We need a free-standing gantry for rehab clinics: a closed overhead track with two battery hoists and spreader bars, so two patients can be lifted and can practise walking at the same time. We'd build about 60 a year. Each hoist lifts 200 kg over 2,145 mm of travel. The sling hooks should come down to 100 mm above the floor or lower, and go up to at least 2.0 m. Rated speed is 30 to 60 mm/s and the drive is rated 24 V, 288 W. I want five full loaded lifts between charges, and charging whenever a hoist is parked, with nobody plugging anything in. Our slings have two loops that hang 500 to 600 mm apart, and the patient must be able to turn freely.

One lap should be at least 9 m. The patient takes the hoist along, so it may need no more than 60 N, also when the patient pulls 10° off plumb. Keep the floor free for 300 mm inside the track line and 500 mm outside it, where the therapist walks. The clear area is 3.2 x 5.0 m and the ceiling is at 3,057 mm; keep the frame 120 mm below it. The ceiling can't carry patients, but low-voltage leads can come down over one long side. The concrete floor may be drilled. It's a dry room, and everything gets wiped with a damp cloth.

If the drive breaks, the patient mustn't fall. Staff need a stop they can reach from the floor, and a way to bring someone down when the electronics or the batteries are dead. We're a steel fabrication and machine shop, and we won't cut injection moulds for this. Two fitters put it up, so no piece over 50 kg or longer than 4.2 m.

---

## What the load does to the frame

A loaded hoist weighs about 217 kg with its bar: 2,126 N. Both may stand close together anywhere on the lap, so 4,250 N is the frame's load. A belt that leans 10° adds about 345 N sideways at each hoist.

The height is tight. With the ceiling at 3,057 mm and 120 mm to keep free, the frame's top goes to 2,900 mm, and its bolt heads to 2,911. Frame, rail, hoist and bar must share the 900 mm between there and the hooks' 2.0 m.

## Legs inside the lap

Legs outside the loop would carry the load between them. But to leave the therapist 500 mm they must move out until the long beams are about 4.1 m. Legs inside the loop need beams of 2,268 mm. The longer beam would see 1.8 times the bending and six times the sag.

So four columns stand inside, at 960 x 2,380 mm centres, and arms reach out to the track. The price is that the load hangs outside the feet. The worst place is a corner of the lap, 334 mm out from a column on one axis and 444 on the other. If that column took both hoists alone, its hardest-pulled anchor would see 4,250 N x 0.778 m / (2 x 0.19 m) = 8.7 kN, and 690 N x 1.41 x 2.45 m / (2 x 0.19 m) = 6.3 kN more if both belts lean outward. Each foot therefore gets four M16 bonded anchors. Their depth must be worked out from the slab's strength and thickness, which the buyer has still to give.

The columns are 100 x 100 x 4 mm S235 tube. In the same case the column would see 4,250 N x 0.778 m / 37,800 mm³ = 87 MPa at its bolt holes, and with the lean 5,690 N m / 45,900 mm³ = 124 MPa at its foot, where S235 yields at 235. Beams, arms and knee braces are 60 x 40 x 3 tube. Tapped bars inside the column's corners take the bolts, so these clamp on solid steel and not on a 4 mm wall.

## A straight-sided ring over a round-cornered rail

The rail's centre line is 1,980 x 3,620 mm with 600 mm bends: 10.17 m a lap. The arms need something continuous to carry it. A steel ring bent to the same curve would need a tube bender for 80 x 50 mm section. A ring with cut corners needs only mitre cuts, but it stands up to 49 mm off the rail's curve. So the rail hangs on 14 separate rods, placed where the two lines meet.

Each rod is turned from 24 mm hexagon 42CrMo4 with a plain 14 mm waist. As the rail twists under a passing hoist, the waist bends and the threads see a steady pull. I estimate ±150 MPa for one loaded hoist and ±250 for two together, where the steel endures about 300. That margin is thin and needs a test, and it leaves out a sideways lean. If one rod took that alone, its waist would see 345 N x 0.35 m / 269 mm³ = 449 MPa. So the rail first needs stays against side pull; in a thicker waist the rail's twist would raise the stress. A broken rod could drop a patient, so beside each one a slack steel strap, 50 x 1.5 mm, ties the rail to the ring. It is clamped under the rod's foot and under the bolt's head on top. At the stud's hole it yields at 37 mm x 1.5 mm x 355 MPa = 19.7 kN, against 4,250 N from both hoists. The rail sinks some 10 mm before the strap is taut, so the catch must be drop-tested. The strap can't help if the stud in the rail breaks, but that feels only a steady pull.

The rail is a 6063 extrusion, 70 x 87 mm, with the wheels inside on two 9 mm lips. Spring pins, a nut plate and a folded saddle align each joint.

## Getting round the bend

A rigid trolley with its outer axles 137 mm apart would hold those wheels 68.5 / 600 = 6.5° askew in the bend, and they would scrub. Two bogies that swivel on upright posts, 100 mm apart, cut that to 18.5 / 600 = 1.8°. Each bogie has four 34 mm acetal wheels on 608 bearings, with 2,126 N / 8 = 266 N on each.

Guide wheels above and rollers in the slot take the leaning pull. It bends the posts. A clip's groove would see 345 N x 0.18 m / 2 / 170 mm³ = 183 MPa, and its sharp corners would about triple that, too much for 42CrMo4 to endure. So the post is plain, and a sleeve between trolley plate and bogie keeps it in place. The sleeve is only 15 mm across, so that the 16 mm slot rollers meet the rail first. The post bends most at the bogie's underside, 345 N x 0.21 m / 2 / 269 mm³ = 135 MPa. The 8 mm pin hole 15 mm higher leaves only 59 mm³ for half that moment: 18,100 N mm / 59 mm³ = 307 MPa, before its edges raise it. That is too much, so the pin must be thinner, and the post then tested for endurance. Travel has no motor, because a geared one would drag on the patient.

## Belt, spool and motor

A 5 mm rope on a 52 mm drum needs 12 turns side by side, and would walk the load 60 mm along the drum. A 50 x 1.2 mm belt winds on itself and stays in line, but its coil grows to 40.3 mm radius. Load and bar then ask 1,984 N x 40.3 mm = 80 N m.

The bought 24 V worm gearmotor gives 22 N m at 50 rpm and 12 A, too little to turn the spool directly. A 22-tooth pinion on a 100-tooth gear makes it 22 x 4.55 x 0.96 = 96 N m. The spool turns at 11 rpm, which lifts at 33 to 46 mm/s as the coil grows. Both gears are case-hardened 16MnCr5.

The load asks at most 80 / (4.55 x 60) = 0.29 N m at the worm, where a spring-applied brake holds 1 N m.

## When something breaks

The brake can't help if the gearbox or pinion fails, so the second stop acts on the spool's own gear. A cam flies out at about 0.8 m/s and meets one of eight lugs on a fixed ring. There is no energy absorber. I estimate a jerk of 8.6 kN on 1 m of belt, where the two hooks hold 11 kN. On less belt it is harder still, so the belt's sewn end needs a fold whose stitches tear at a set load. That load must be worked out and drop-tested, also for trolley, rail, frame and anchors, which are reckoned here for 4,250 N at most.

A red cord cuts the supply to motor and brake, and the brake closes. Pulled further, it lowers the patient without the controller. With dead batteries, a 6 mm hexagon key turns the worm.

## Making 60 a year

Frame parts are sawn tube and laser-cut plate, welded and powder coated. The joint plates bolt on, so the frame travels in pieces. The hoist's chassis is two folded 4 mm plates, with the three shaft seats of each bored in one set-up. The ABS cover and the bar's shells are vacuum-formed, which asks for 3° of draft and routed openings. The small levers and docks are printed in PA12, so nothing needs an injection mould. Motor, brake, batteries, switches, belt, pendant and bearings are bought.

## Leads and charging

Two 12 V 2.9 Ah batteries sit in each hoist, with a 20 A fuse in their link. Leads pass the chassis plates in grommets and are clipped up off the spool. Two docks hang on the rail's inner side, 510 mm apart, fed from the ceiling. The hoists' buffers let them stand 404 mm apart, so both can dock at once. At 0.3 A an empty hoist needs at least ten hours.

## Putting it up and keeping it going

Columns are anchored first, then beams, arms and ring. The rails come in from outside, so that their straps reach over the ring. The long ones are hung, the hoists run into their open ends, and two U-shaped ends close the loop. Taking a trolley out later means opening one of those ends. Two screws free a hoist's cover, and the belt's own screw is reached past the control board. The bar's shells unscrew so that swivel and welds can be inspected.

## Check against the brief

- **200 kg, 2,145 mm, 24 V, 288 W:** met by rating; 96 N m against 80 at the fullest coil. The travel is to be tested. Up to the hard stop it would be 2,145 mm, but the limit switch opens 6.5 mm before that and leaves 2,138.5. So the lower limit is set 7 mm lower, which makes 2,145.5 mm. It feels the coil's thickness, which 7 mm of belt change by only 0.05 mm, so whether it can be set that finely is to be tested. If not, a counter of the spool's turns must replace it.
- **Hook height:** met at the top, 2,201 mm. The 56 mm at the bottom depend on the lower limit's test.
- **Speed:** met at the motor's rating, 33 to 46 mm/s.
- **Five lifts:** to be tested. One takes 12 A x 55 s = 0.18 Ah, so half the nominal capacity gives about eight.
- **Charging when parked:** missed away from the two docks; a hoist left elsewhere doesn't charge. Can staff always park there, or must contact strips follow the whole lap?
- **Slings:** spacing met; the hooks' bows are 542 mm apart. Free turning is missed: the swivel is free, but the pendant's lead winds round the belt unless the pendant is unhooked, and so does the red cord when the bar is up beside it. The pendant must come off the bar, and both must hang from an arm on the hoist's outer side, clear of the bar's swing. The arm's reach and stiffness, and the cord's way along it to the switch, have still to be worked out.
- **Lap:** met, 10.17 m.
- **60 N push and 10° lean:** to be tested, once the rail has its stays and the posts their thinner pins.
- **Free floor:** met; 366 mm inside at the tightest corner, and no leg outside.
- **Clear area:** met, 2.57 x 4.21 m over the swinging bars, which leaves 0.31 m a side for the arms of pendant and cord.
- **Ceiling:** met, 146 mm over the highest bolt head. A rod run on from the ring to the ceiling could push upward there when the far side is loaded, so all 14 hangers end in a bolt.
- **Damp wiping:** to be tested; the hoist's housing is open at its vents and round the belt.
- **Drive failure:** missed. On a short belt the second stop could pull harder than the hooks hold, until the belt has its tearing fold.
- **Stop from the floor:** met; the handles end at 1.69 and 1.80 m.
- **Lowering without electronics or batteries:** met, but the key is a last resort. It sits 2.56 m up and needs about 1,280 turns a metre, so a drill driver with a 6 mm hexagon bit and a step must come with each gantry; neither is in the model yet. The bit must be 75 mm long, because the worm's socket begins 26 mm behind the cover.
- **Piece size:** met; the heaviest is a column at 45 kg, the longest a ring half at 3.67 m.

The model that follows has no tearing fold, no stays on the rail, no arms for pendant and cord, and no contact strips beyond the docks. The fold, the arms, the posts' pins, the rail's side pull and the answer on parking hold up its release.

design.py (build123d, millimetres) builds the pieces and their assembly, and ends with product, the parts list, where each made piece names the folder of its shop programs. Its other words: bodies: what moves as one, the first standing still; joins: how the copies of a body hold; joints: a tree, each at 0 in the pose drawn; stops: copies that meet at the end of a range; couples: gears, screws, belts and cables; followers: pushed along until they touch; springs: their two ends; cables: drawn only; order: each copy with the way it comes from, and how far; show: about six seconds of the product at work; stands: false if it is held, hung or bolted down; mounted: what a wall, door or bench holds; carries: the load of its use; yearly: how many are made in a year; spec: the ratings, loads, sizes and flows of such a product; drives: what moves each axis; tools: tool points with their payload. Part 1 of 4:

FILE: design.py
"""Floor-standing patient lift gantry: four columns, a closed rail, and two battery hoists with spreader bars."""

import functools
import math

from build123d import *


# ---------------------------------------------------------------- frame
COLUMN, COLUMN_WALL, COLUMN_CORNER = 100, 4, 6
COLUMN_X, COLUMN_Y = 480, 1190
FRAME_TOP, FRAME_UNDER = 2900, 2820
FOOT, FOOT_T, FOOT_CORNER, ANCHOR_PITCH, ANCHOR_HOLE, ANCHOR_H = 250, 12, 15, 190, 18, 36
GUSSET_W, GUSSET_H, GUSSET_LAND = 65, 110, 12
BEAM_W, BEAM_H, RING_W, RING_H, TUBE_WALL, TUBE_CORNER = 40, 60, 50, 80, 3, 4.5
BEAM_Z, RING_Z = FRAME_UNDER + BEAM_H / 2, FRAME_UNDER + RING_H / 2
PLATE_W, PLATE_T, PLATE_CORNER, VENT = 98, 6, 3, 8
DRAIN, DRAIN_IN = 6, 12  # beams, arms and braces drain through their undersides, close to each end
BOLT_X, BOLT_Z, BOLT_HOLE = 36, 12.5, 11
CRUSH_D, CRUSH_WALL, CRUSH_HOLE = 18, 3.5, 18.5  # sleeves keep bolts and rods from crushing a tube
HEAD_H, HEAD_Z, KNEE_H, KNEE_Z = 90, 2855, 120, 2605
HEAD_ROWS_Y, HEAD_ROWS_X = (30, -28), (15, -12)  # bolts along y and along x cross in the nut bars at different heights
KNEE_ROWS = (28, -15)  # the same plate, turned over, takes the bolts along x
NUT_BAR, NUT_BAR_CORNER, NUT_BAR_FOOT = COLUMN - 2 * (COLUMN_WALL + BOLT_X), 2.5, KNEE_Z - 40  # one in each corner of a column
CAP, CAP_T = COLUMN - COLUMN_WALL, 2
PLATE_FACE = COLUMN / 2 + PLATE_T
BRACE_RUN, BRACE_ANGLE = 225, 45
BRACE_LENGTH = BRACE_RUN / math.cos(math.radians(BRACE_ANGLE))

# ---------------------------------------------------------------- rail and the ring that carries it
RAIL_X, RAIL_Y, RAIL_Z, RAIL_R = 990, 1810, 2650, 600
BEND_TAIL, RAIL_GAP = 95, 0.5
BEND_X, BEND_Y = RAIL_X - RAIL_R, RAIL_Y - RAIL_R
JOINT_X, JOINT_Y = BEND_X - BEND_TAIL, BEND_Y - BEND_TAIL
LONG_RAIL, SHORT_RAIL = 2 * (JOINT_Y - RAIL_GAP), 2 * (JOINT_X - RAIL_GAP)
RAIL_W, RAIL_H, RAIL_SOLE, RAIL_KNEE, RAIL_SLOT = 70, 87, 55, 34, 21
RAIL_WALL, RAIL_LIP, RAIL_ROOF, RAIL_GUIDE, RAIL_RIB = 3, 9, 61, 38, 44
RAIL_GROOVE, RAIL_FLANGE, PORT_X, PORT_Z, LIP_PORT_X, PORT = 30, 4.5, 28.5, 67, 17, 5
PORTS = [(s * x, z) for s in (-1, 1) for x, z in ((PORT_X, PORT_Z), (LIP_PORT_X, RAIL_LIP / 2))]
RING_MITRE = 22.5
RING_LEAD = RAIL_R * math.tan(math.radians(RING_MITRE))
SPLICE_X, SPLICE_BOLT_X = 352, 312
SPLICE_H, SPLICE_T, SPLICE_ENDS, PLUG_WELD = 50, 12, (SPLICE_BOLT_X - 22, COLUMN_X + PLATE_W / 2), 14
RING_SIDE, RING_CORNER, RING_STUB, RING_END = 2 * (BEND_Y + RING_LEAD), 2 * RING_LEAD, BEND_X + RING_LEAD - SPLICE_X, 2 * (SPLICE_X - 0.5)
TIP_FACE = RING_W / 2 + PLATE_T
LONG_BEAM, CROSS_BEAM = 2 * (COLUMN_Y - PLATE_FACE), 2 * (COLUMN_X - PLATE_FACE)
END_ARM, SIDE_ARM = RAIL_Y - TIP_FACE - COLUMN_Y - PLATE_FACE, RAIL_X - TIP_FACE - COLUMN_X - PLATE_FACE
OUTRIGGER = RAIL_X - TIP_FACE - COLUMN_X - BEAM_W / 2 - PLATE_T
SADDLE_L, SADDLE_T, SADDLE_DROP, SADDLE_PLAY = 90, 3, 24, 0.3
SLOT_NUT_T, JOINT_NUT, HAMMER_NUT, CLAMP, CLAMP_T, STUD_HOLE = 10, (50, 80), (62, 28), (50, 50), 8, 13
HANGER_STRAP_W, HANGER_STRAP_T, HANGER_STRAP_X = 50, 1.5, (20, 28)  # its leg stands this far out at the rod's foot and beside the ring
HANGER_ROD, HANGER_FLATS = FRAME_UNDER - RAIL_Z - RAIL_H - SADDLE_T - CLAMP_T - HANGER_STRAP_T, 24
HANGER_WAISTS = ((18, 7, HANGER_ROD - 5, 6), (14, 7, HANGER_ROD - 14.5, 6))
HANGER_STUD, HANGER_THREAD, HANGER_TAP = 28.5, 17, (10, 11, 13.5)  # M12 below and M10 above
DOCK_Y = (-240, 270)
DOCK_L, DOCK_FINGER, DOCK_X, DOCK_UNDER = 56, 90, -62, 5.5
CONTACT_X, STRIP_W, STRIP_T, STRIP_Y, STRIP_TAIL = (-44, -54), 7, 1.5, (-20, 110), 14

# ---------------------------------------------------------------- hoist: from the rail's underside, above the belt
HOIST_Y = (-915, 590)
TOP_Z, TOP_T, TOP_LEDGE, BAND_T = -30, 5, 2, 5
COVER_Y, COVER_HALF, COVER_FULL, COVER_DRAFT = -40, (116, 184), 2.6, 3
SOLE_Y, SOLE_HALF, SOLE_Z = -32, (90, 140), -210
CREASE_Z, CREASE_RISE, COVER_BLEND, COVER_WALL = -194, 50, 12, 2.2
WINDOW, WINDOW_CORNER, WINDOW_Z, LENS, LENS_Z, GLUE_GAP = (52, 34), 3.5, -113, (74, 16), -160, 0.2
PLUG_Z, PLUG_D, PLUG_SPIGOT, PLUG_HOLE, PLUG_DEPTH = -92, 30, 22, 22.5, 6
COVER_VENT, COVER_VENTS = 5, [(x, z) for x in (-52, 52) for z in (-50, -135)]  # in the tail, for the batteries
LIMIT_PLATE, LIMIT_T, LIMIT_SLOT, LIMIT_POSTS, LIMIT_LIFT = (58, 84), 5, 14, ((22, 19), (-22, -19)), 8
BELT_OPENING = (LIMIT_PLATE[0] + 4, LIMIT_PLATE[1] + 4, 8)
CORD_AT, CORD_HOLE, SOCKET_AT, SOCKET_HOLE = (-42, -22), 10, (-45, -85), 12
SOCKET_L, COUPLING, PENDANT_PLUG_L = 30, 7, 28  # M8 connector, IEC 61076-2-104; its coupling nut lies outside the cover
KEY_HOLE, HAND_KEY = 9, 6  # for lowering by hand with a hexagon key
BUFFER, BUFFER_STUD, BUFFERS = (20, 30), 6, [(x, 12.5) for x in (-15, 15)]
FENDER, FENDER_REACH, TAIL_SCREW_Y = (80, 48, 21), 36, 132  # width, foot and height of a buffer bracket, and how far it reaches past its screws
BELT_W, BELT_T, BELT_EYE, BELT_LOOP, BELT_FOLD, STRAND = 50, 1.2, 18, 34, 85, 2
BELT_STOP, BELT_SLOT, MOUTH, MOUTH_GAP, MOUTH_EDGE, MOUTH_SCREWS = (20, 12), 10, (32, 70, 8), (8, BELT_W + 2, 2.5), 3, ((11, -15), (-11, 15))

# trolley
CLIP_GROOVE = {6: 0.75, 8: 1.05}  # DIN 6799: diameter and width
BOGIE_Y, BOGIE, BOGIE_CORNER, BOGIE_UNDER = 50, (22, 54, 32), 3, 11
WHEEL_D, WHEEL_FACES, WHEEL_SPACER, SPACER_BORE, SPACER_D, AXLE_Y = 34, (-1.5, 8.2), 2.5, 8.2, 10.5, 18.5
TYRE_SEAT, TYRE_BEAD = (21.92, 0, 7.1), 21.4  # for a 608 bearing
TREAD_GROOVE = (28, 1.9, 5.1)  # for an O-ring 28 x 3
AXLE_Z, AXLE_HALF = RAIL_LIP + WHEEL_D / 2, 25.5
AXLE_CLIP = BOGIE[0] / 2 + 2 * WHEEL_SPACER + 7.2
TROLLEY, TROLLEY_T, TROLLEY_Y = (72, 166), 8, -4
TROLLEY_BOLTS = [(x, y) for x in (-24, 24) for y in (-72, 64)]
POST_D, POST_HEAD, BUSH_D, BUSH_L = 14, 22, 16, 8
POST_FOOT = TOP_Z + TOP_T - 1
POST_L, SLEEVE_FOOT = BOGIE_UNDER + BOGIE[2] - 1 - POST_FOOT, TROLLEY_T + 1.2
POST_SLEEVE = (POST_D + 0.05, 15, BOGIE_UNDER - POST_FOOT - SLEEVE_FOOT)  # bore, outside and length; the slot rollers are wider, and meet the rail first

# chassis and drive, as (x, z) seen from the front
SIDE_T, SIDE_BEND, FRONT_Y, REAR_Y = 4, 4, -44, 36
SPAN = REAR_Y - FRONT_Y
SIDE_X, SIDE_TOP, SIDE_UNDER, FLANGE_W, FLANGE_L = (-92, 98), -33, -188, 80, 42
MODULE, PINION_TEETH, GEAR_TEETH, GEAR_W, BACKLASH = 1, 22, 100, 10, 0.06
PINION_D, GEAR_D = MODULE * (PINION_TEETH + 2), MODULE * (GEAR_TEETH + 2)
SPOOL, PINION_ANGLE = (14, -86), -36
DRUM_D, DRUM_L, DRUM_BORE, DISC_D, DISC_T = 52, 52, 29, 86, 1.5
DEAD_R, COIL_R = DRUM_D / 2 + 2 * BELT_T, 37  # two turns always stay on the drum; ten more make it 40.3, where the rated load and the bar ask 80 N m
SPOOL_PITCH_R, DRUM_HOLE, SPOOL_SCREWS, SPOOL_DOWELS = 21.5, 5.3, (30, 150, 270), (210, 330)
BELT_SCREW, SPOOL_TURN, BELT_ACCESS = 90, -18, 11  # the belt hangs on a screw of its own, which stands before its access hole
GEAR_HUB_R, GEAR_GROOVE_R, GEAR_RIM_R, GEAR_WEB = 18.5, 34.5, 44.5, 5.5
SPOOL_AXLE_D, SPOOL_AXLE_END, SPOOL_COLLAR, SLEEVE_BORE = 20, 16, 23, 20.25
GEAR_FACE = -(DRUM_L / 2 + DISC_T + GEAR_W)
CAM_T, CAM_EYE, CAM_SEAT, CAM_BORE, CAM_PIN_D, CAM_PIN_HEAD = 4, 17.8, 18, 8.3, 8, 10
CAM_R, CAM_ANGLE, CAM_BED = GEAR_HUB_R + CAM_SEAT / 2, 64, 270  # the cam's pivot, and the arc of its bed in the gear
CAM_CLIP = GEAR_WEB + CAM_T + 0.3
CATCH_BORE, CATCH_D, CATCH_T, LUG_D, LUG_W, LUG_H, LUGS = 75, 94, 6, 87, 9, 10.5, 8
CATCH_R, CATCH_ANGLES = (CATCH_BORE + CATCH_D) / 4, [360 / LUGS * k for k in (1, 2, 4, 5, 6, 7)]  # its screws lie between the lugs, counted from the pinion
MOTOR_FLANGE_D, MOTOR_FLANGE_T, MOTOR_PCD, MOTOR_PILOT, HOUSING_D = 66, 22, 50.8, 28, 32
HOUSING_FLANGE, HOUSING_T, HOUSING_L, HOUSING_PCD, HOUSING_FIT, PILOT_DEPTH = 50, 4, 19, 41, HOUSING_D - 0.02, 3.5
WORM_AT, WORM_RATIO, MOTOR_TAIL = (30, 23), 60, -140
BALL_SEAT, NEEDLE_SEAT, ROLLER_SEAT, DRUM_PILOT = 31.98, 25.96, 13.96, 31.94  # press seats of the 6804, HK20 and HK10 bearings
JOURNAL_D, SHAFT_D, STUB_D, KEY, KEY_DEPTH, KEY_Z = 19.99, 18, 11.98, (4, 20), 2.5, 102
SHAFT_Y = REAR_Y + SIDE_T - HOUSING_L - 1  # the collar's face; the shaft's steps count forward from it
SHAFT_STEPS = dict(rear=-19, collar=3, teeth=46.5, neck=58.5, journal=64.5, stub=86.8, tip=116)
ROLLER_D, ROLLER_L, ROLLER_BORE, ROLLER_SEAT_L, GUIDE_AXLE_D = 20, SPAN - 0.6, 11, 15.5, 10
ROLLER = (-(ROLLER_D + STRAND) / 2, -168)
ROLLER_FLANGE, ROLLER_EDGE, ROLLER_TRACK = (26, 3), 1, (TROLLEY_Y - DRUM_L / 2, TROLLEY_Y + DRUM_L / 2)  # two flanges lead the belt between the spool's discs
TIE_BAR, TIE_X, TIE_SCREW_Y = 12, 60, (-26, 18)
BOTTOM_T, BOTTOM_X, BOTTOM_Y = 3, 68, (-102, 44)
UPPER_WAY, LOWER_WAY, STOP_WAY = (68, -52), (80, -174), (CORD_AT[0], -148)
PIVOT_D, PIVOT_L, PIVOT_HEAD = 7, 16, (11, 2)
LIMIT_STEM, LIMIT_HEAD = (8.5, 20), (28, 2)
FINGER, NOSE_R, TAIL, LEVER_SPRING_V = 40, 4, 16, 34
TAIL_W, TRIP_SCREW = 8, (-17.5, 5.5, 5)  # the screw sets where the switch trips: its place on the tail, its tip's reach, its height
SLACK_LEVER, LIMIT_LEVER = ((-34, -116), -55, 1), ((-41.2, -70.4), 30, -1)  # pivot, direction of the finger, hand
LIMIT_CRANK = 75  # the limit lever has its screw on an arm of its own, which faces the open side of the chassis
SWITCH_HOLES, SWITCH_GAP = ((-3.2, -2.8), (19, -13.1)), 11  # V3 microswitch, holes 22.2 x 10.3
PLUNGER_OUT, PLUNGER_TRAVEL, UPPER_PRESS = 3, 2.6, 2.3  # it switches at 1.2; the upper one is held pressed, and opens as the limit plate lifts
UPPER_SWITCH = (LIMIT_POSTS[0][0], SIDE_UNDER + LIMIT_STEM[1] - PLUNGER_OUT + UPPER_PRESS)
BATTERY, PAD_T = (79, 56, 99), 1.4  # 12 V 2.9 Ah block
REAR_BATTERY, FRONT_BATTERY_Z = (-37.5, -108.5), -105
STRAP_W, STRAP_T, STRAP_TAB, STRAP_HOLE = 16, 1.5, 17, BATTERY[2] / 2 + 11
BRACKET_T, NOSE_Y, NOSE_W, NOSE_UNDER = 4, -186, 76, -172
NOSE_SCREWS = [(x, NOSE_Y + 16) for x in (-12, 12)]
TAIL_SCREWS = [(x, TAIL_SCREW_Y) for x, _ in NOSE_SCREWS]
NOSE_FENDER, TAIL_FENDER = NOSE_SCREWS[0][1] - FENDER_REACH, TAIL_SCREW_Y + FENDER_REACH
DISPLAY_HOLES = [(x, WINDOW_Z + z) for x in (-30, 30) for z in (-18, 18)]
LAMP_AT, FUSE_AT, CABLE_CLIPS = (22, -163), (62, -136), ((-10, 5), (32, 5))
BLOCK_AT, BLOCK = (sum(CONTACT_X) / 2, -40), (22, 64, 20)
LEAF_W, LEAF_T, LEAF_RISE, LEAF_FREE = 6, 0.5, 8.8, 4
BOARD, BOARD_AT, BOARD_HOLES, BOARD_T, BOARD_FEET = (80, 96), (46, -114), (72, 88), 1.6, 10
BOARD_PLUGS = dict(supply=(-18, -41, 0), motor=(-16, 38, 0), brake=(3, 42, 2), charge=(13, 42, 2), display=(16, 32, 6), limits=(16, 22, 6), pendant=(10, -41, 4),
                   lowering=(32, -17, 3))  # x, y, ways; 0 is an XT30
SINK_AT, SINK, SINK_PINS, SINK_HOLE = (-16, -21), (26, 10, 24), [(x, -5) for x in (-12.4, 12.4)], 1.3

# ---------------------------------------------------------------- spreader bar: from its crown
BAR_HALF, BAR_CROWN, BAR_H, BAR_END, BAR_T, BAR_EDGE = 243, 25, 88, (-60, -108), 30, 7
BAR_WALL, CORE_T, CORE_INSET, TONGUE = 2, 6, 2.3, (-67, -101)
SHELL_SCREWS, CLIP_NOTCH, CLIP_SEAT, CLIP_PEG = ((130, -64), (-171, -72)), 6, -52, (5, 12)
BOSS_D, BOSS_L, BOSS_TOP, NUT_WINDOW = 24, 18, 2, (38, 15.5, 6)
BOSS_NOTCH, TONGUE_NOTCH = (BOSS_D + 1, 2 * BAR_EDGE + 2, 3.5), (12, TONGUE[0] - TONGUE[1] + 0.2, CORE_T + 0.4)
HOOK_D, HOOK_R, HOOK_LEGS, HOOK_CURL = 12, 18, (34, 55, 22), 100
FORK_D, FORK_FLATS, FORK_SLOT, FORK_H, FORK_FLOOR, FORK_EYE, BELT_PIN_D = 30, 27, 19, 48, 24, 37, 10
FORK_Z = BOSS_TOP + 1.3
FORK_SHANK, FORK_THREAD, PIN_CLIP = BOSS_L + 2.3, 13, FORK_FLATS + 0.2
FORK_RELIEF, SWIVEL_NUT_D, NUT_PIN_D, NUT_PIN_Z = (9.6, -FORK_SHANK - 3, -FORK_SHANK, 1), 22, 3, 9.5
BAR_Z, BELT_TWIST, BAR_TURN, BAR_LEAN = (1897, 1568), (-70, 0), (-30, 150), (5, -8)
PENDANT_X, TOGGLE_Z, TAG_T = 195, (1775, 1885), 1
LIFT_TRAVEL, WINDING_R, PAYLOAD, SPOOL_TORQUE, BAR_ROCK = 2145, 34, 200, (96, 120), 20
LOWER_SET = 7  # the lower limit is set this much lower, since the upper switch opens 6.5 before the hard stop

# ---------------------------------------------------------------- threads
PITCH = {3: 0.5, 4: 0.7, 5: 0.8, 6: 1, 8: 1.25, 10: 1.5, 12: 1.75, 16: 2}
TAP_DRILL = {3: 2.5, 4: 3.3, 5: 4.2, 6: 5, 8: 6.8, 10: 8.5, 12: 10.2}
TIE_TAP, PIVOT_TAP, AXLE_TAP = (5, 10, 12.5), (4, 8, 11), (8, 16, 20)  # size, depth of thread, depth drilled


def polar(radius, angle, about=(0, 0)):
    return about[0] + radius * math.cos(math.radians(angle)), about[1] + radius * math.sin(math.radians(angle))


PINION = polar(MODULE * (PINION_TEETH + GEAR_TEETH) / 2, PINION_ANGLE, SPOOL)
CAM_PIVOT, CAM_NOSE, CAM_PEG, CAM_ANCHOR = (polar(r, CAM_ANGLE + a) for r, a in ((CAM_R, 0), (36, 70), (25, 32), (28, 130)))
BELT_SCREW_AT = polar(SPOOL_PITCH_R, BELT_SCREW + SPOOL_TURN, SPOOL)
BOARD_NOTCH = (BOARD_AT[0] - BELT_SCREW_AT[0], BOARD[1] / 2)
MOTOR_BOLTS = [polar(MOTOR_PCD / 2, PINION_ANGLE + a) for a in (0, 120, 240)]
KEY_AT = (COVER_HALF[0], FRONT_Y - SIDE_T - MOTOR_FLANGE_T - WORM_AT[1], PINION[1] + WORM_AT[0])  # on the worm's axis
HOUSING_BOLTS = [polar(HOUSING_PCD / 2, a) for a in (90, 210, 330)]
BOARD_POSTS = [(BOARD_AT[0] + a * BOARD_HOLES[0] / 2, BOARD_AT[1] + b * BOARD_HOLES[1] / 2) for a in (-1, 1) for b in (-1, 1)]
STANDING = (Align.CENTER, Align.CENTER, Align.MIN)
HANGING = (Align.CENTER, Align.CENTER, Align.MAX)
X, Y, Z = Vector(1, 0, 0), Vector(0, 1, 0), Vector(0, 0, 1)


# ================================================================ sketches that several pieces share
def at(x=0, y=0, z=0, axis=Z, turn=0):
    """A place whose own z points along axis; where that is level, its own y points up."""
    across = X if abs(axis.Z) > 0.9 else Z.cross(axis)
    return Location(Plane((x, y, z), across, axis)) * Rot(0, 0, turn)


def outline(*corners, plane=Plane.XY):
    """A face through corners (x, y) or (x, y, radius)."""
    with BuildSketch(plane) as sketch:
        with BuildLine():
            Polyline(*[corner[:2] for corner in corners], close=True)
        make_face()
        for x, y, radius in (corner for corner in corners if len(corner) == 3):
            fillet(sketch.vertices().sort_by_distance((x, y))[0], radius)
    return sketch.sketch


def half_section(*steps):
    """The half section of a turned piece through (diameter, z)."""
    return outline(*[(d / 2, z) for d, z in steps], plane=Plane.XZ)


def waist(d, low, high, radius):
    """The half section of a neck with two fillets, to be turned away down to diameter d."""
    return outline((d / 2, low, radius), (d + radius, low), (d + radius, high), (d / 2, high, radius), plane=Plane.XZ)


def both_sides(*corners):
    return [*corners, *[(-c[0], *c[1:]) for c in reversed(corners) if c[0]]]


def folded(points, thickness, radius, plane):
    """The edge of a bent sheet whose middle runs through points."""
    line = [Vector(*p) for p in points]
    ways = [(b - a).normalized() for a, b in zip(line, line[1:])]
    faces = []
    for side in (1, -1):
        face = []
        for point, before, after in zip(line, [ways[0], *ways], [*ways, ways[-1]]):
            corner = point + Z.cross(before + after) * (side * thickness / 2 / (1 + before.dot(after)))
            turn = before.cross(after).Z * side
            face.append((corner.X, corner.Y) if abs(turn) < 1e-9 else (corner.X, corner.Y, radius if turn > 0 else radius + thickness))
        faces.append(face)
    return outline(*faces[0], *reversed(faces[1]), plane=plane)


def box_section(width, height, wall=TUBE_WALL, corner=TUBE_CORNER, plane=Plane.YZ):
    with BuildSketch(plane) as sketch:
        RectangleRounded(width, height, corner)
        RectangleRounded(width - 2 * wall, height - 2 * wall, corner - wall, mode=Mode.SUBTRACT)
    return sketch.sketch


def gear_outline(teeth, plane=Plane.XY):
    """Involute teeth of 20 degrees, the first on +x."""
    pitch, pressure = MODULE * teeth / 2, math.radians(20)
    base, root, tip = pitch * math.cos(pressure), pitch - 1.25 * MODULE, pitch + MODULE
    start = max(base, root)
    flank = []
    for r in (start, (start + tip) / 2, tip):
        roll = math.acos(base / r)
        flank.append((r, math.degrees((math.pi * MODULE / 2 - BACKLASH) / (2 * pitch) + math.tan(pressure) - pressure - math.tan(roll) + roll)))
    with BuildSketch(plane) as sketch:
        with BuildLine():
            for middle in (360 * k / teeth for k in range(teeth)):
                for side in (-1, 1):
                    ThreePointArc(*[polar(r, middle + side * half) for r, half in flank])
                    if base > root:
                        Line(polar(root, middle + side * flank[0][1]), polar(base, middle + side * flank[0][1]))
                CenterArc((0, 0), tip, middle - flank[2][1], 2 * flank[2][1])
                CenterArc((0, 0), root, middle + flank[0][1], 360 / teeth - 2 * flank[0][1])
        make_face()
    return sketch.sketch


# ================================================================ frame
COLUMN_ROWS_Y = [HEAD_Z + r for r in HEAD_ROWS_Y] + [KNEE_Z + r for r in KNEE_ROWS]
COLUMN_ROWS_X = [HEAD_Z + r for r in HEAD_ROWS_X] + [KNEE_Z - r for r in KNEE_ROWS]
COLUMN_HOLES_Y, COLUMN_HOLES_X = ([(s * BOLT_X, z) for s in (-1, 1) for z in rows] for rows in (COLUMN_ROWS_Y, COLUMN_ROWS_X))


def bolt_group(centre=0, rows=(BOLT_Z, -BOLT_Z)):
    return [(centre + s * BOLT_X, row) for s in (-1, 1) for row in rows]


RING_SIDE_BOLTS = [hole for y in (-COLUMN_Y, 0, COLUMN_Y) for hole in bolt_group(y)]
RING_STUB_BOLTS = bolt_group(COLUMN_X - SPLICE_X - RING_STUB / 2)
SPLICE_BOLTS = [(s * SPLICE_BOLT_X, z) for s in (-1, 1) for z in (BOLT_Z, -BOLT_Z)]
SIDE_BAR_BOLTS = [(x + math.copysign(COLUMN_Y - COLUMN_X, x), z) for x, z in SPLICE_BOLTS]
SPLICE_TAPS = [(x, z) for x, z in SPLICE_BOLTS + bolt_group(COLUMN_X) if x > 0]
BRACE_UNDERSIDE = BRACE_LENGTH + BEAM_H * math.tan(math.radians(BRACE_ANGLE))


def make_column():
    with BuildPart() as column:
        extrude(box_section(COLUMN, COLUMN, COLUMN_WALL, COLUMN_CORNER, Plane.XY.offset(FOOT_T)), FRAME_TOP - FOOT_T)
        for plane, holes in ((Plane.XZ, COLUMN_HOLES_Y), (Plane.YZ, COLUMN_HOLES_X)):
            with Locations(plane), Locations(*holes):
                Hole(BOLT_HOLE / 2)
    return column.part


def make_nut_bar():
    """Tapped M10 both ways, so that each bolt clamps its plate and the column's wall on solid steel"""
    with BuildPart() as bar:
        with BuildSketch(Plane.XY.offset(NUT_BAR_FOOT)):
            RectangleRounded(NUT_BAR, NUT_BAR, NUT_BAR_CORNER)
        extrude(amount=FRAME_TOP - NUT_BAR_FOOT)
        for plane, rows in ((Plane.XZ, COLUMN_ROWS_Y), (Plane.YZ, COLUMN_ROWS_X)):
            with Locations(plane), Locations(*[(0, z) for z in rows]):
                Hole(5)
    return bar.part


def make_column_cap():
    with BuildPart() as cap:
        with BuildSketch():
            RectangleRounded(CAP, CAP, COLUMN_CORNER - COLUMN_WALL / 2)
        extrude(amount=CAP_T)
    return cap.part


def make_foot_plate():
    with BuildPart() as foot:
        with BuildSketch():
            RectangleRounded(FOOT, FOOT, FOOT_CORNER)
            with GridLocations(ANCHOR_PITCH, ANCHOR_PITCH, 2, 2):
                Circle(ANCHOR_HOLE / 2, mode=Mode.SUBTRACT)
            Circle(ANCHOR_HOLE, mode=Mode.SUBTRACT)  # drains the column in the coating line
        extrude(amount=FOOT_T)
    return foot.part


def make_gusset():
    with BuildPart() as gusset:
        extrude(outline((10, 0), (GUSSET_W, 0), (GUSSET_W, GUSSET_LAND, 4), (GUSSET_LAND, GUSSET_H, 4), (0, GUSSET_H), (0, 10)), PLATE_T, dir=Z)
    return gusset.part


def tube(length, width=BEAM_W, height=BEAM_H, mitres=(0, 0), bolts=(), rods=(), screws=()):
    """A length of rectangular tube along x; its mitres shorten the +y side. Crush sleeves go in from -y and from above; screws pass the +y wall only."""
    with BuildPart() as piece:
        extrude(box_section(width, height), length / 2 + width, both=True)
        for side, mitre in zip((-1, 1), mitres):
            split(bisect_by=Plane((side * length / 2, 0, 0), z_dir=(side, math.tan(math.radians(mitre)), 0)), keep=Keep.BOTTOM)
        for plane, holes in ((Plane.XZ.offset(width / 2), bolts), (Plane.XY.offset(height / 2), [(x, 0) for x in rods])):
            if holes:
                with Locations(plane), Locations(*holes):
                    CounterBoreHole(BOLT_HOLE / 2, CRUSH_HOLE / 2, 2 * TUBE_WALL)
        if screws:
            with Locations(*[at(x, width / 2, z, Y) for x, z in screws]):
                Hole(BOLT_HOLE / 2, 2 * TUBE_WALL)
    return piece.part


def drain_places(underside):
    return [(s * (underside / 2 - DRAIN_IN), 0, -BEAM_H / 2) for s in (-1, 1)]


def drained(blank, underside):
    with BuildPart() as piece:
        add(blank)
        with Locations(*drain_places(underside)):
            Hole(DRAIN / 2, 2 * TUBE_WALL)
    return piece.part


def make_long_beam():
    return drained(tube(LONG_BEAM, bolts=bolt_group()), LONG_BEAM)


def make_cross_beam():
    return drained(tube(CROSS_BEAM), CROSS_BEAM)


def make_end_arm():
    return drained(tube(END_ARM), END_ARM)


def make_side_arm():
    return drained(tube(SIDE_ARM), SIDE_ARM)


def make_outrigger():
    return drained(tube(OUTRIGGER), OUTRIGGER)


def make_knee_brace():
    with BuildPart() as brace:
        extrude(box_section(BEAM_W, BEAM_H), BRACE_LENGTH, both=True)
        for side in (-1, 1):
            split(bisect_by=Plane((side * BRACE_LENGTH / 2, 0, 0), z_dir=(side, 0, math.tan(math.radians(BRACE_ANGLE)))), keep=Keep.BOTTOM)
    return drained(brace.part, BRACE_UNDERSIDE)


def make_ring_side():
    with BuildPart() as side:
        add(tube(RING_SIDE, RING_W, RING_H, (RING_MITRE, RING_MITRE), rods=(-JOINT_Y, 0, JOINT_Y), screws=RING_SIDE_BOLTS + SIDE_BAR_BOLTS))
        with Locations(at(0, RING_W / 2, 0, Y)):
            Hole(PLUG_WELD / 2, 2 * TUBE_WALL)  # a plug weld, ground flush, keeps the backing plate in place
    return side.part


def make_ring_corner():
    return tube(RING_CORNER, RING_W, RING_H, (RING_MITRE, RING_MITRE), rods=(0,))


def make_ring_stub():
    return tube(RING_STUB, RING_W, RING_H, (0, RING_MITRE), screws=RING_STUB_BOLTS)


def make_ring_end():
    return tube(RING_END, RING_W, RING_H, rods=(-JOINT_X, JOINT_X), screws=SPLICE_BOLTS)


def crush_sleeve(across):
    return ring(CRUSH_D - 2 * CRUSH_WALL, CRUSH_D, across - TUBE_WALL)


def make_beam_sleeve():
    return crush_sleeve(BEAM_W)


def make_hanger_sleeve():
    return crush_sleeve(RING_H)


def tapped_bar(ends, holes):
    with BuildPart() as bar:
        with BuildSketch():
            with Locations((sum(ends) / 2, 0)):
                RectangleRounded(ends[1] - ends[0], SPLICE_H, 8)
            with Locations(*holes):
                Circle(5, mode=Mode.SUBTRACT)  # M10
        extrude(amount=SPLICE_T)
    return bar.part


def make_splice_bar():
    """Two bolts hold it in the ring's end, and the four of the end arm's tip plate in the stub; no weld carries load.
    In the ring's sides, held by two bolts likewise, it takes those of a side arm"""
    return tapped_bar(SPLICE_ENDS, SPLICE_TAPS)


def make_backing_plate():  # takes the outrigger's bolts inside the ring, whose outer face is plain
    return tapped_bar((-PLATE_W / 2, PLATE_W / 2), bolt_group())


def joint_plate(height, rows, vent):
    with BuildPart() as plate:
        with BuildSketch():
            RectangleRounded(PLATE_W, height, PLATE_CORNER)
            with Locations(*bolt_group(0, rows)):
                Circle(BOLT_HOLE / 2, mode=Mode.SUBTRACT)
            with Locations((0, vent)):
                Circle(VENT / 2, mode=Mode.SUBTRACT)  # vents the tube in welding
        extrude(amount=PLATE_T)
    return plate.part


def make_long_head_plate():
    return joint_plate(HEAD_H, HEAD_ROWS_Y, BEAM_Z - HEAD_Z)


def make_cross_head_plate():
    return joint_plate(HEAD_H, HEAD_ROWS_X, BEAM_Z - HEAD_Z)


def make_knee_plate():
    return joint_plate(KNEE_H, KNEE_ROWS, 0)


def make_tip_plate():
    return joint_plate(RING_H, (BOLT_Z, -BOLT_Z), 0)


def make_root_plate():
    return joint_plate(BEAM_H, (BOLT_Z, -BOLT_Z), 0)


# ================================================================ rail
@functools.cache
def rail_section():
    """The extrusion about its middle: running lips, two guide ribs, a hanger groove on top and four pin ports, two of them under the wheels' tracks."""
    out, wall, sole, slot, groove, rib = RAIL_W / 2, RAIL_WALL, RAIL_SOLE / 2, RAIL_SLOT / 2, RAIL_GROOVE / 2, RAIL_GUIDE / 2
    inner, floor, flange, boss = out - wall, RAIL_ROOF + wall, RAIL_H - RAIL_FLANGE, PORT / 2 + 2
    half = [(rib, RAIL_ROOF, 1), (rib, RAIL_RIB, 1), (rib + wall, RAIL_RIB, 1), (rib + wall, RAIL_ROOF, 1), (inner, RAIL_ROOF, 1), (inner, RAIL_KNEE, 20),
            (sole - 2, RAIL_LIP, 2), (slot, RAIL_LIP, 0.5), (slot, 0, 1), (sole, 0, 4), (out, RAIL_KNEE, 20), (out, RAIL_H, 3.5),
            (groove, RAIL_H, 1), (groove, flange, 1), (inner, flange, 1), (inner, PORT_Z + boss, 1), (PORT_X - boss, PORT_Z + boss, 3), (PORT_X - boss, floor, 1)]
    with BuildSketch() as sketch:
        with Locations((0, -RAIL_H / 2)):
            add(outline(*both_sides(*half)))
            with Locations(*PORTS):
                Circle(PORT / 2, mode=Mode.SUBTRACT)
    return sketch.sketch


def straight_rail(length):
    with BuildPart() as rail:
        extrude(Plane.YZ.offset(-length / 2) * rail_section(), length, dir=X)
    return rail.part


def make_long_rail():
    return straight_rail(LONG_RAIL)


def make_short_rail():
    return straight_rail(SHORT_RAIL)


def make_rail_bend():
    """A quarter turn about the origin, from +x to +y, with a straight tail at each end."""
    with BuildPart() as bend:
        first, last = Plane((RAIL_R, 0, 0), X, -Y) * rail_section(), Plane((0, RAIL_R, 0), Y, X) * rail_section()
        revolve(first, Axis.Z, 90)
        extrude(first, BEND_TAIL, dir=-Y)
        extrude(last, BEND_TAIL, dir=-X)
    return bend.part


def make_joint_saddle():
    side, top = RAIL_W / 2 + SADDLE_PLAY + SADDLE_T / 2, SADDLE_T / 2
    with BuildPart() as saddle:
        extrude(folded([(-side, -SADDLE_DROP), (-side, top), (side, top), (side, -SADDLE_DROP)], SADDLE_T, SADDLE_T, Plane.XZ), SADDLE_L / 2, both=True)
        fillet(saddle.edges().filter_by(Axis.X).group_by(Axis.Z)[0], 14)
        Hole(STUD_HOLE / 2)
    return saddle.part


def holed_plate(size, corner, thickness, hole):
    with BuildPart() as plate:
        with BuildSketch():
            RectangleRounded(*size, corner)
            Circle(hole / 2, mode=Mode.SUBTRACT)
        extrude(amount=thickness)
    return plate.part


def make_clamp_plate():
    return holed_plate(CLAMP, 4, CLAMP_T, STUD_HOLE)


def make_joint_nut():  # M12, slid into the rail's groove at every hanger; it bridges the joint where there is one
    return holed_plate(JOINT_NUT, 6, SLOT_NUT_T, 12)


def make_hanger_rod():
    """The rail's twist bends only the plain waist: by 150 MPa each way as a loaded hoist passes, where the steel endures 300.
    Both collars are drawn tight, the lower with 70 N m and the upper with 45, so that the threads behind them feel a steady pull."""
    with BuildPart() as rod:
        with BuildSketch():
            RegularPolygon(HANGER_FLATS / 2, 6, major_radius=False)
        extrude(amount=HANGER_ROD)
        revolve(half_section((0, -HANGER_STUD), (9.6, -HANGER_STUD), (12, 1.2 - HANGER_STUD), (12, -0.4), (12.8, 0), (0, 0)), Axis.Z)
        for neck in HANGER_WAISTS:
            revolve(waist(*neck), Axis.Z, mode=Mode.SUBTRACT)
        with Locations((0, 0, HANGER_ROD)):
            tapped(*HANGER_TAP)
    return rod.part


def make_hammer_nut():
    """Holds a dock. It drops into the hanger groove and turns with its screw until the two square corners meet the walls"""
    x, y = (size / 2 for size in HAMMER_NUT)
    with BuildPart() as nut:
        extrude(outline((x, -y, y), (x, y, 1), (-x, y, y), (-x, -y, 1)), SLOT_NUT_T, dir=Z)
        Hole(5)  # M10
    return nut.part


def make_hanger_strap():
    """Holds the rail if the rod's waist breaks. It is clamped under the rod's foot and the bolt's head, and passes the ring on its outer side"""
    t, (foot, leg) = HANGER_STRAP_T, HANGER_STRAP_X
    under = t + HANGER_ROD
    top = under + RING_H + t / 2
    with BuildPart() as strap:
        extrude(folded([(-18, t / 2), (foot, t / 2), (leg, under), (leg, top), (-18, top)], t, t, Plane.XZ), HANGER_STRAP_W / 2, both=True)
        for z, d in ((t, STUD_HOLE), (top + t / 2, BOLT_HOLE)):
            with Locations((0, 0, z)):
                Hole(d / 2, 2 * t)
    return strap.part


def make_charging_dock():
    """Hangs from the rail's top groove down its inner side; the contact strips lie under the lower finger."""
    wall, middle = -RAIL_W / 2 - 0.3, sum(CONTACT_X) / 2
    with BuildPart() as dock:
        extrude(outline((DOCK_X, DOCK_UNDER), (wall, DOCK_UNDER), (wall, RAIL_H), (24, RAIL_H), (24, RAIL_H + 6, 2), (DOCK_X + 6, RAIL_H + 6, 2),
                        (DOCK_X + 6, 48), (DOCK_X, 44), plane=Plane.XZ), DOCK_L / 2, both=True)
        for under in (DOCK_UNDER, 31):
            tip = DOCK_L / 2 + DOCK_FINGER
            extrude(outline((0, under), (tip, under, 4), (tip, under + 11, 4), (0, under + 11), plane=Plane.YZ.offset(DOCK_X)), 23, dir=X)
        with Locations((wall, 6, 50)):
            Box(34, 36, 62, mode=Mode.SUBTRACT)
        with Locations((middle, STRIP_Y[0], DOCK_UNDER)):
            Box(20, 8, 34, align=STANDING, mode=Mode.SUBTRACT)  # room for the solder tails
            Box(9, 5, RAIL_H + 6, align=STANDING, mode=Mode.SUBTRACT)  # way for the lead
        Hole(BOLT_HOLE / 2)
    return dock.part


def make_dock_strip():
    with BuildPart() as strip:
        extrude(folded([(0, STRIP_TAIL), (0, -STRIP_T / 2), (STRIP_Y[1] - STRIP_Y[0], -STRIP_T / 2)], STRIP_T, STRIP_T, Plane.YZ), STRIP_W / 2, both=True)
    return strip.part


# ================================================================ hoist: outside
OVAL_POINTS = 40


def oval(half, centre, z):
    """Points on a full oval, from the rear round."""
    points = []
    for k in range(OVAL_POINTS):
        c, s = polar(1, 90 + 360 * k / OVAL_POINTS)
        r = (abs(c) ** COVER_FULL + abs(s) ** COVER_FULL) ** (-1 / COVER_FULL)
        points.append(Vector(half[0] * r * c, centre + half[1] * r * s, z))
    return points


def along(ring):
    return [(ring[(k + 1) % len(ring)] - ring[k - 1]).normalized() for k in range(len(ring))]


@functools.cache
def tub(inset=0.0, past=0.0):
    """The cover's body: a drafted wall down to a crease that rises at the nose, and a chin from there to the flat sole."""
    rim, sole = oval(COVER_HALF, COVER_Y, TOP_Z), oval(SOLE_HALF, SOLE_Y, SOLE_Z)
    slopes = [Z + way.cross(Z) * math.tan(math.radians(COVER_DRAFT)) for way in along(rim)]
    heights = [CREASE_Z + CREASE_RISE * ((COVER_Y + COVER_HALF[1] - p.Y) / (2 * COVER_HALF[1])) ** COVER_FULL for p in rim]
    crease = [p + slope * (z - TOP_Z) for p, slope, z in zip(rim, slopes, heights)]

    def inward(point, first, second):
        first, second = first.normalized(), second.normalized()
        return point - (first + second) * (inset / (1 + first.dot(second)))

    rings = ([p + slope * past - way.cross(Z) * inset for p, slope, way in zip(rim, slopes, along(rim))],
             [inward(c, way.cross(r - c), way.cross(c - s)) for r, c, s, way in zip(rim, crease, sole, along(crease))],
             [inward(s, way.cross(c - s), -Z) for c, s, way in zip(crease, sole, along(sole))])
    body = Solid.make_loft([Wire([Edge.make_spline(ring, periodic=True, parameters=list(range(OVAL_POINTS + 1)))]) for ring in rings], ruled=True)
    return body.fillet(COVER_BLEND - inset, [e for e in body.edges() if e.is_closed and e.center().Z < PLUG_Z])


@functools.cache
def tub_shell():
    outside, inside = (body.faces().sort_by(Axis.Z) for body in (tub(), tub(COVER_WALL)))
    rim = Face(outside[-1].outer_wire(), [inside[-1].outer_wire()])
    return Solid(Shell([*outside[:-1], *inside[:-1], rim]))


def make_cover():
    with BuildPart() as cover:
        add(tub_shell(), clean=False)
        with BuildSketch(Plane.XZ.offset(180)):
            with Locations((0, WINDOW_Z)):
                RectangleRounded(*WINDOW, WINDOW_CORNER)
            with Locations((0, LENS_Z)):
                SlotOverall(*LENS)
        extrude(amount=60, mode=Mode.SUBTRACT)
        with Locations(at(0, COVER_Y, PLUG_Z, X)):
            Hole(PLUG_HOLE / 2)
        with Locations(at(*KEY_AT, X)):
            Hole(KEY_HOLE / 2, 12)
        with Locations(*[at(x, COVER_Y + COVER_HALF[1], z, Y) for x, z in COVER_VENTS]):
            Hole(COVER_VENT / 2, 25)
        with BuildSketch(Plane.XY.offset(SOLE_Z)):
            RectangleRounded(*BELT_OPENING)
            with Locations((CORD_AT[0] / 2, CORD_AT[1])):
                SlotCenterToCenter(-CORD_AT[0], CORD_HOLE)  # open to the belt's opening, through which the cord's toggle and tag pass
            with Locations(SOCKET_AT):
                Circle(SOCKET_HOLE / 2)
        extrude(amount=5, both=True, mode=Mode.SUBTRACT)
    return cover.part


def make_lamp_lens():
    with BuildPart() as lens:
        with BuildSketch(Plane.XZ.offset(180)):
            with Locations((0, LENS_Z)):
                SlotOverall(LENS[0] - GLUE_GAP, LENS[1] - GLUE_GAP)
        extrude(amount=60)
        add(tub_shell(), mode=Mode.INTERSECT)
    return lens.part


def make_window_pane():
    with BuildPart() as pane:
        with BuildSketch(Plane.XZ.offset(180)):
            with Locations((0, WINDOW_Z)):
                RectangleRounded(WINDOW[0] - GLUE_GAP, WINDOW[1] - GLUE_GAP, WINDOW_CORNER)
        extrude(amount=60)
        add(tub_shell(), mode=Mode.INTERSECT)
    return pane.part


def make_cover_plug():
    with BuildPart() as plug:
        revolve(half_section((4.5, -PLUG_DEPTH), (PLUG_SPIGOT - 2, -PLUG_DEPTH), (PLUG_SPIGOT, 1 - PLUG_DEPTH), (PLUG_SPIGOT, 0), (PLUG_D, 0), (PLUG_D, 1),
                             (PLUG_D - 2, 2), (20, 2), (18, 1), (18, 2.5 - PLUG_DEPTH), (4.5, 2.5 - PLUG_DEPTH)), Axis.Z)
    return plug.part


PLUG_X = COVER_HALF[0] - (TOP_Z - PLUG_Z) * math.tan(math.radians(COVER_DRAFT))
PLUG_PLACE = at(PLUG_X, COVER_Y, PLUG_Z, X) * Rot(COVER_DRAFT, 0, 0)
BRACKET_X, BRACKET_W = 96, 26
BRACKET_SCREWS = [(BRACKET_X, y) for y in (-7, 7)]
BLOCK_SCREWS, BLOCK_WIRE_Y, LEAF_SCREW_Y = (-22, 6), 26, 17
TOP_SCREWS = ([(s * x, COVER_Y + y) for s in (-1, 1) for x, y in BRACKET_SCREWS] + [(FUSE_AT[0], FUSE_AT[1] + y) for y in (-8, 8)])


def make_cover_bracket():
    slope, top = math.tan(math.radians(COVER_DRAFT)), TOP_Z - BRACKET_T / 2
    seat = (PLUG_PLACE * Pos(0, 0, -PLUG_DEPTH - BRACKET_T / 2)).position
    with BuildPart() as bracket:
        path = [(BRACKET_X - 12, top), (seat.X + (top - seat.Z) * slope, top), (seat.X - 12 * slope, seat.Z - 12)]
        extrude(folded(path, BRACKET_T, BRACKET_T, Plane.XZ), BRACKET_W / 2, both=True)
        with Locations(*[(x, y, TOP_Z) for x, y in BRACKET_SCREWS]):
            Hole(2, 5)  # M4
        with Locations(Pos(0, -COVER_Y, 0) * PLUG_PLACE):
            Hole(2, 10)  # M4
    return bracket.part


def rim_outline(beyond):
    with BuildSketch() as sketch:
        with BuildLine():
            Spline(*[(p.X, p.Y) for p in oval([half + beyond for half in COVER_HALF], COVER_Y, 0)], periodic=True)
        make_face()
    return sketch.sketch


def make_top_plate():
    with BuildPart() as plate:
        with BuildSketch():
            add(rim_outline(TOP_LEDGE - BAND_T))
            holes = {POST_HEAD + 4: [(0, BOGIE_Y), (0, -BOGIE_Y)], 9: TROLLEY_BOLTS,
                     4.5: TOP_SCREWS + NOSE_SCREWS + TAIL_SCREWS + [(BLOCK_AT[0], BLOCK_AT[1] + y) for y in BLOCK_SCREWS],
                     6: [(x, BLOCK_AT[1] + BLOCK_WIRE_Y) for x in CONTACT_X]}
            for d, places in holes.items():
                with Locations(*places):
                    Circle(d / 2, mode=Mode.SUBTRACT)
        extrude(amount=TOP_T)
    return plate.part


def make_buffer_bracket():
    """At a hoist's tail it carries two rubber buffers, and on the nose it takes those of the next hoist, 32 mm before the housings would meet"""
    (width, foot, height), middle = FENDER, BRACKET_T / 2
    with BuildPart() as bracket:
        extrude(folded([(-foot, middle), (-middle, middle), (-middle, height)], BRACKET_T, BRACKET_T, Plane.YZ), width / 2, both=True)
        fillet(bracket.edges().filter_by(Axis.Y).group_by(Axis.Z)[-1] + bracket.edges().filter_by(Axis.Z).group_by(Axis.Y)[0], 5)
        with Locations(*[(x, -FENDER_REACH) for x, _ in NOSE_SCREWS]):
            Hole(2.25)
        with Locations(*[at(x, 0, z, Y) for x, z in BUFFERS]):
            Hole(3)  # M6
    return bracket.part


def make_contact_block():
    across = [x - BLOCK_AT[0] for x in CONTACT_X]
    with BuildPart() as block:
        with BuildSketch():
            RectangleRounded(*BLOCK[:2], 3)
        extrude(amount=BLOCK[2] + 1)
        with Locations(*[(x, BLOCK_WIRE_Y) for x in across]):
            Cylinder(2.7, TOP_T + 1, align=HANGING)  # sleeves line the top plate's holes
        with Locations(*[(x, 0, BLOCK[2]) for x in across]):
            Box(LEAF_W + 0.6, BLOCK[1], 1, align=STANDING, mode=Mode.SUBTRACT)  # keeps the leaf straight
            with Locations((0, BLOCK_WIRE_Y)):
                Hole(1.4)
            with Locations((0, LEAF_SCREW_Y)):
                Hole(1.15, 11)
        with Locations(*[(0, y) for y in BLOCK_SCREWS]):
            Hole(1.65, 13)
    return block.part


def make_contact_leaf():
    """As it sits under a dock's strip, on which it presses with 1.1 N. Between the docks it springs LEAF_FREE degrees higher, 2.5 above the strips"""
    low, high = LEAF_T / 2, LEAF_RISE + LEAF_T / 2
    with BuildPart() as leaf:
        extrude(folded([(30, low), (12, low), (-17, high), (-23, high), (-35, 2.5)], LEAF_T, 2, Plane.YZ), LEAF_W / 2, both=True)
        with Locations((0, LEAF_SCREW_Y)):
            Hole(1.6)
    return leaf.part


# ================================================================ hoist: trolley
def make_trolley_plate():
    with BuildPart() as plate:
        with BuildSketch():
            with Locations((0, TROLLEY_Y)):
                RectangleRounded(*TROLLEY, 8)
            with Locations(*TROLLEY_BOLTS):
                Circle(4.5, mode=Mode.SUBTRACT)
            with GridLocations(0, 2 * BOGIE_Y, 1, 2):
                Circle(BUSH_D / 2, mode=Mode.SUBTRACT)  # H7
        extrude(amount=TROLLEY_T)
        chamfer(plate.edges().filter_by(GeomType.CIRCLE).filter_by(lambda e: e.is_closed and abs(e.radius - BUSH_D / 2) < 0.01).group_by(Axis.Z)[0], 0.5)
    return plate.part


def make_bogie_post():
    d = POST_D - 0.05
    with BuildPart() as post:
        revolve(half_section((0, -3.5), (POST_HEAD, -3.5), (POST_HEAD, 0), (d, 0), (d, POST_L - 1), (d - 2, POST_L), (0, POST_L)), Axis.Z)
        with Locations(at(0, 0, AXLE_Z - POST_FOOT, X)):
            Hole(4)
    return post.part


def make_post_sleeve():
    return ring(*POST_SLEEVE)


def make_bogie():
    with BuildPart() as bogie:
        Box(*BOGIE, align=STANDING)
        fillet(bogie.edges().filter_by(Axis.Z), BOGIE_CORNER)
        with Locations((0, 0, BOGIE[2])):
            CounterSinkHole(POST_D / 2, POST_D / 2 + 0.5, counter_sink_angle=90)
        with GridLocations(0, 2 * AXLE_Y, 1, 2):
            Hole(4)  # M8, for a guide wheel above and a slot roller below
        with Locations(*[at(BOGIE[0] / 2, y, AXLE_Z - BOGIE_UNDER, X) for y in (-AXLE_Y, 0, AXLE_Y)]):
            CounterSinkHole(4, 4.5, counter_sink_angle=90)  # two axles, and the post's pin between them
    return bogie.part


def tapped(size, thread, drilled):
    """A blind tapped hole at the current places, with the drill's point under it."""
    core = TAP_DRILL[size]
    with BuildPart() as hole:
        revolve(half_section((0, 0), (size, 0), (size, -thread), (core, -thread), (core, -drilled), (0, -drilled - 0.3 * core)), Axis.Z)
    add(hole.part, mode=Mode.SUBTRACT)


def clipped_axle(d, half, clip, groove):
    width = CLIP_GROOVE[groove]
    end = [(d, clip), (groove, clip), (groove, clip + width), (d, clip + width), (d, half - 0.4), (d - 0.8, half), (0, half)]
    with BuildPart() as axle:
        revolve(half_section(*[(a, -z) for a, z in reversed(end)], *end), Axis.Z)
    return axle.part


def make_wheel_axle():
    return clipped_axle(7.98, AXLE_HALF, AXLE_CLIP, 6)  # grooves for DIN 6799 6


def ring(bore, outside, length, edge=0.0):
    with BuildPart() as piece:
        Cylinder(outside / 2, length, align=STANDING)
        if edge:
            chamfer(piece.edges().filter_by(GeomType.CIRCLE), edge)
        if bore:
            Hole(bore / 2)
    return piece.part


def make_wheel_spacer():
    return ring(SPACER_BORE, SPACER_D, WHEEL_SPACER)


def tyre(*tread):
    """A tyre on a 608 bearing, which is pressed in from the top, past a bead and against a lip."""
    (seat, floor, roof), (low, high) = TYRE_SEAT, WHEEL_FACES
    with BuildPart() as wheel:
        revolve(half_section((19, low), *tread, (TYRE_BEAD + 1, high), (TYRE_BEAD, roof + 0.4), (TYRE_BEAD, roof), (seat, roof), (seat, floor), (19, floor)), Axis.Z)
    return wheel.part


def make_load_wheel():
    inner, outer = WHEEL_FACES
    return tyre((WHEEL_D, inner), (WHEEL_D, outer - 0.5), (WHEEL_D - 1, outer))


def make_guide_wheel():
    d, (root, low, high), (inner, outer) = WHEEL_D - 2, TREAD_GROOVE, WHEEL_FACES
    return tyre((d, inner), (d, low), (root, low), (root, high), (d, high), (d, outer - 0.5), (d - 1, outer))


# ================================================================ hoist: chassis and drive
def on_lever(lever, u, v):
    """A point of the side plate, u along a lever's finger and v toward the belt."""
    pivot, angle, hand = lever
    return polar(hand * v, angle + 90, polar(u, angle, pivot))


def switch_places():
    """The three microswitches on the rear plate: each plunger stands at its own origin and points along its own y."""
    places = []
    for (pivot, angle, hand), crank, lie in ((SLACK_LEVER, 0, -1), (LIMIT_LEVER, LIMIT_CRANK, 1)):
        arm = angle + hand * crank
        (x, z), (u, w) = on_lever((pivot, arm, hand), -TAIL, -SWITCH_GAP), polar(lie, arm)
        places.append(Location(Plane((x, REAR_Y - 5.15, z), (u, 0, w), Y)))
    return [*places, Location(Plane((UPPER_SWITCH[0], REAR_Y - 5.15, UPPER_SWITCH[1]), X, -Y))]

SWITCH_SCREWS = [(p.X, p.Z) for place in switch_places() for p in ((place * Pos(*hole)).position for hole in SWITCH_HOLES)]
TIE_ENDS = [(s * TIE_X, SIDE_UNDER + TIE_BAR / 2) for s in (-1, 1)]
CATCH_SCREWS = [polar(CATCH_R, PINION_ANGLE + angle, SPOOL) for angle in CATCH_ANGLES]
STRAP_SCREWS = [(REAR_BATTERY[0], REAR_BATTERY[1] + s * STRAP_HOLE) for s in (-1, 1)]
LEVER_PINS = [on_lever(lever, -TAIL, -LEVER_SPRING_V) for lever in (SLACK_LEVER, LIMIT_LEVER)]
LEVER_PIVOTS = [SLACK_LEVER[0], LIMIT_LEVER[0]]
SIDE_SEATS = {HOUSING_D: [PINION], SPOOL_AXLE_END: [SPOOL], GUIDE_AXLE_D: [ROLLER]}  # H7
REAR_TAPS = {3: SWITCH_SCREWS + BOARD_POSTS, 4: STRAP_SCREWS + [(PINION[0] + x, PINION[1] + z) for x, z in HOUSING_BOLTS]}


def side_plate(outward, holes):
    """A chassis plate with its inner face on y = 0 and its top flange folded outward."""
    middle, top = outward * SIDE_T / 2, TOP_Z - SIDE_T / 2
    root, relief = TOP_Z - SIDE_T - SIDE_BEND - 3, FLANGE_W / 2 + 5
    with BuildPart() as plate:
        face = outline((SIDE_X[0], SIDE_UNDER, 14), (SIDE_X[1], SIDE_UNDER, 14), (SIDE_X[1], SIDE_TOP - 5, 8), (UPPER_WAY[0] + 16, SIDE_TOP - 5), (UPPER_WAY[0] + 12, SIDE_TOP, 3),
                       (relief, SIDE_TOP, 2), (relief, root, 2), (-relief, root, 2), (-relief, SIDE_TOP - 5), (SIDE_X[0], SIDE_TOP - 5, 8), plane=Plane.XZ)
        extrude(face, SIDE_T, dir=Y * outward)
        extrude(folded([(middle, root), (middle, top), (outward * FLANGE_L, top)], SIDE_T, SIDE_BEND, Plane.YZ), FLANGE_W / 2, both=True)
        fillet(plate.edges().filter_by(Axis.Z).group_by(Axis((0, 0, 0), Y * outward))[-1], 6)
        with Locations(*[(x, y - (REAR_Y if outward > 0 else FRONT_Y), TOP_Z) for x, y in TROLLEY_BOLTS if y * outward > 0]):
            Hole(4.5, 2 * SIDE_T)
        for d, places in [*SIDE_SEATS.items(), (5.5, TIE_ENDS), (24, [UPPER_WAY]), (15, [LOWER_WAY]), *holes.items()]:
            with Locations(Plane.XZ), Locations(*places):
                Hole(d / 2, SIDE_T)
    return plate.part


def make_front_plate():
    return side_plate(-1, {5.3: CATCH_SCREWS, 6.6: [(PINION[0] + x, PINION[1] + z) for x, z in MOTOR_BOLTS], 15: [STOP_WAY]})


def make_rear_plate():
    with BuildPart() as plate:
        add(side_plate(1, {3: REAR_TAPS[3] + LEVER_PINS, 4: REAR_TAPS[4], BELT_ACCESS: [BELT_SCREW_AT]}))
        with Locations(*[at(x, SIDE_T, z, Y) for x, z in LEVER_PIVOTS]):
            CounterSinkHole(2.25, 4.5, counter_sink_angle=90)
    return plate.part


def make_tie_bar():
    with BuildPart() as bar:
        Box(TIE_BAR, SPAN, TIE_BAR)
        with Locations(at(0, SPAN / 2, 0, Y), at(0, -SPAN / 2, 0, -Y)):
            tapped(*TIE_TAP)
        with Locations(*[(0, y - TROLLEY_Y) for y in TIE_SCREW_Y]):
            Hole(2)  # M4
    return bar.part


def make_bottom_plate():
    with BuildPart() as plate:
        with BuildSketch():
            with Locations((0, sum(BOTTOM_Y) / 2)):
                RectangleRounded(2 * BOTTOM_X, BOTTOM_Y[1] - BOTTOM_Y[0], 12)
            SlotOverall(BELT_W + 12, BELT_SLOT, rotation=90, mode=Mode.SUBTRACT)
            for d, places in {4.5: [(x, y) for x, _ in TIE_ENDS for y in TIE_SCREW_Y] + [*MOUTH_SCREWS], PIVOT_D + 0.3: LIMIT_POSTS, 12.2: [CORD_AT], 8.2: [SOCKET_AT]}.items():
                with Locations(*places):
                    Circle(d / 2, mode=Mode.SUBTRACT)
        extrude(amount=BOTTOM_T)
    return plate.part


def mouth_blank():
    with BuildPart() as blank:
        with BuildSketch():
            RectangleRounded(*MOUTH[:2], 8)
            RectangleRounded(*MOUTH_GAP, mode=Mode.SUBTRACT)
        extrude(amount=MOUTH[2])
    return blank.part


def make_belt_mouth():
    """Takes a slanting pull on the belt, flat or edgewise, on edges that are rounded all round; the belt's inner loop passes through it."""
    with BuildPart() as mouth:
        add(mouth_blank())
        fillet([edge for face in mouth.faces().filter_by(Axis.Z) for edge in face.inner_wires()[0].edges()], MOUTH_EDGE)
        with Locations(*MOUTH_SCREWS):
            Hole(2)  # M4
    return mouth.part


def make_limit_plate():
    """The belt runs through its slot, and the belt's thick sewn end lifts it: the switch opens after 1.5 mm, which leaves the drive 6.5 to stop in."""
    with BuildPart() as plate:
        with BuildSketch():
            RectangleRounded(*LIMIT_PLATE, 6)
            SlotCenterToCenter(BELT_W + 2, LIMIT_SLOT, rotation=90, mode=Mode.SUBTRACT)
        extrude(amount=LIMIT_T)
        with Locations(*[at(x, y, 0, -Z) for x, y in LIMIT_POSTS]):
            CounterSinkHole(2.25, 4.5, counter_sink_angle=90)
    return plate.part
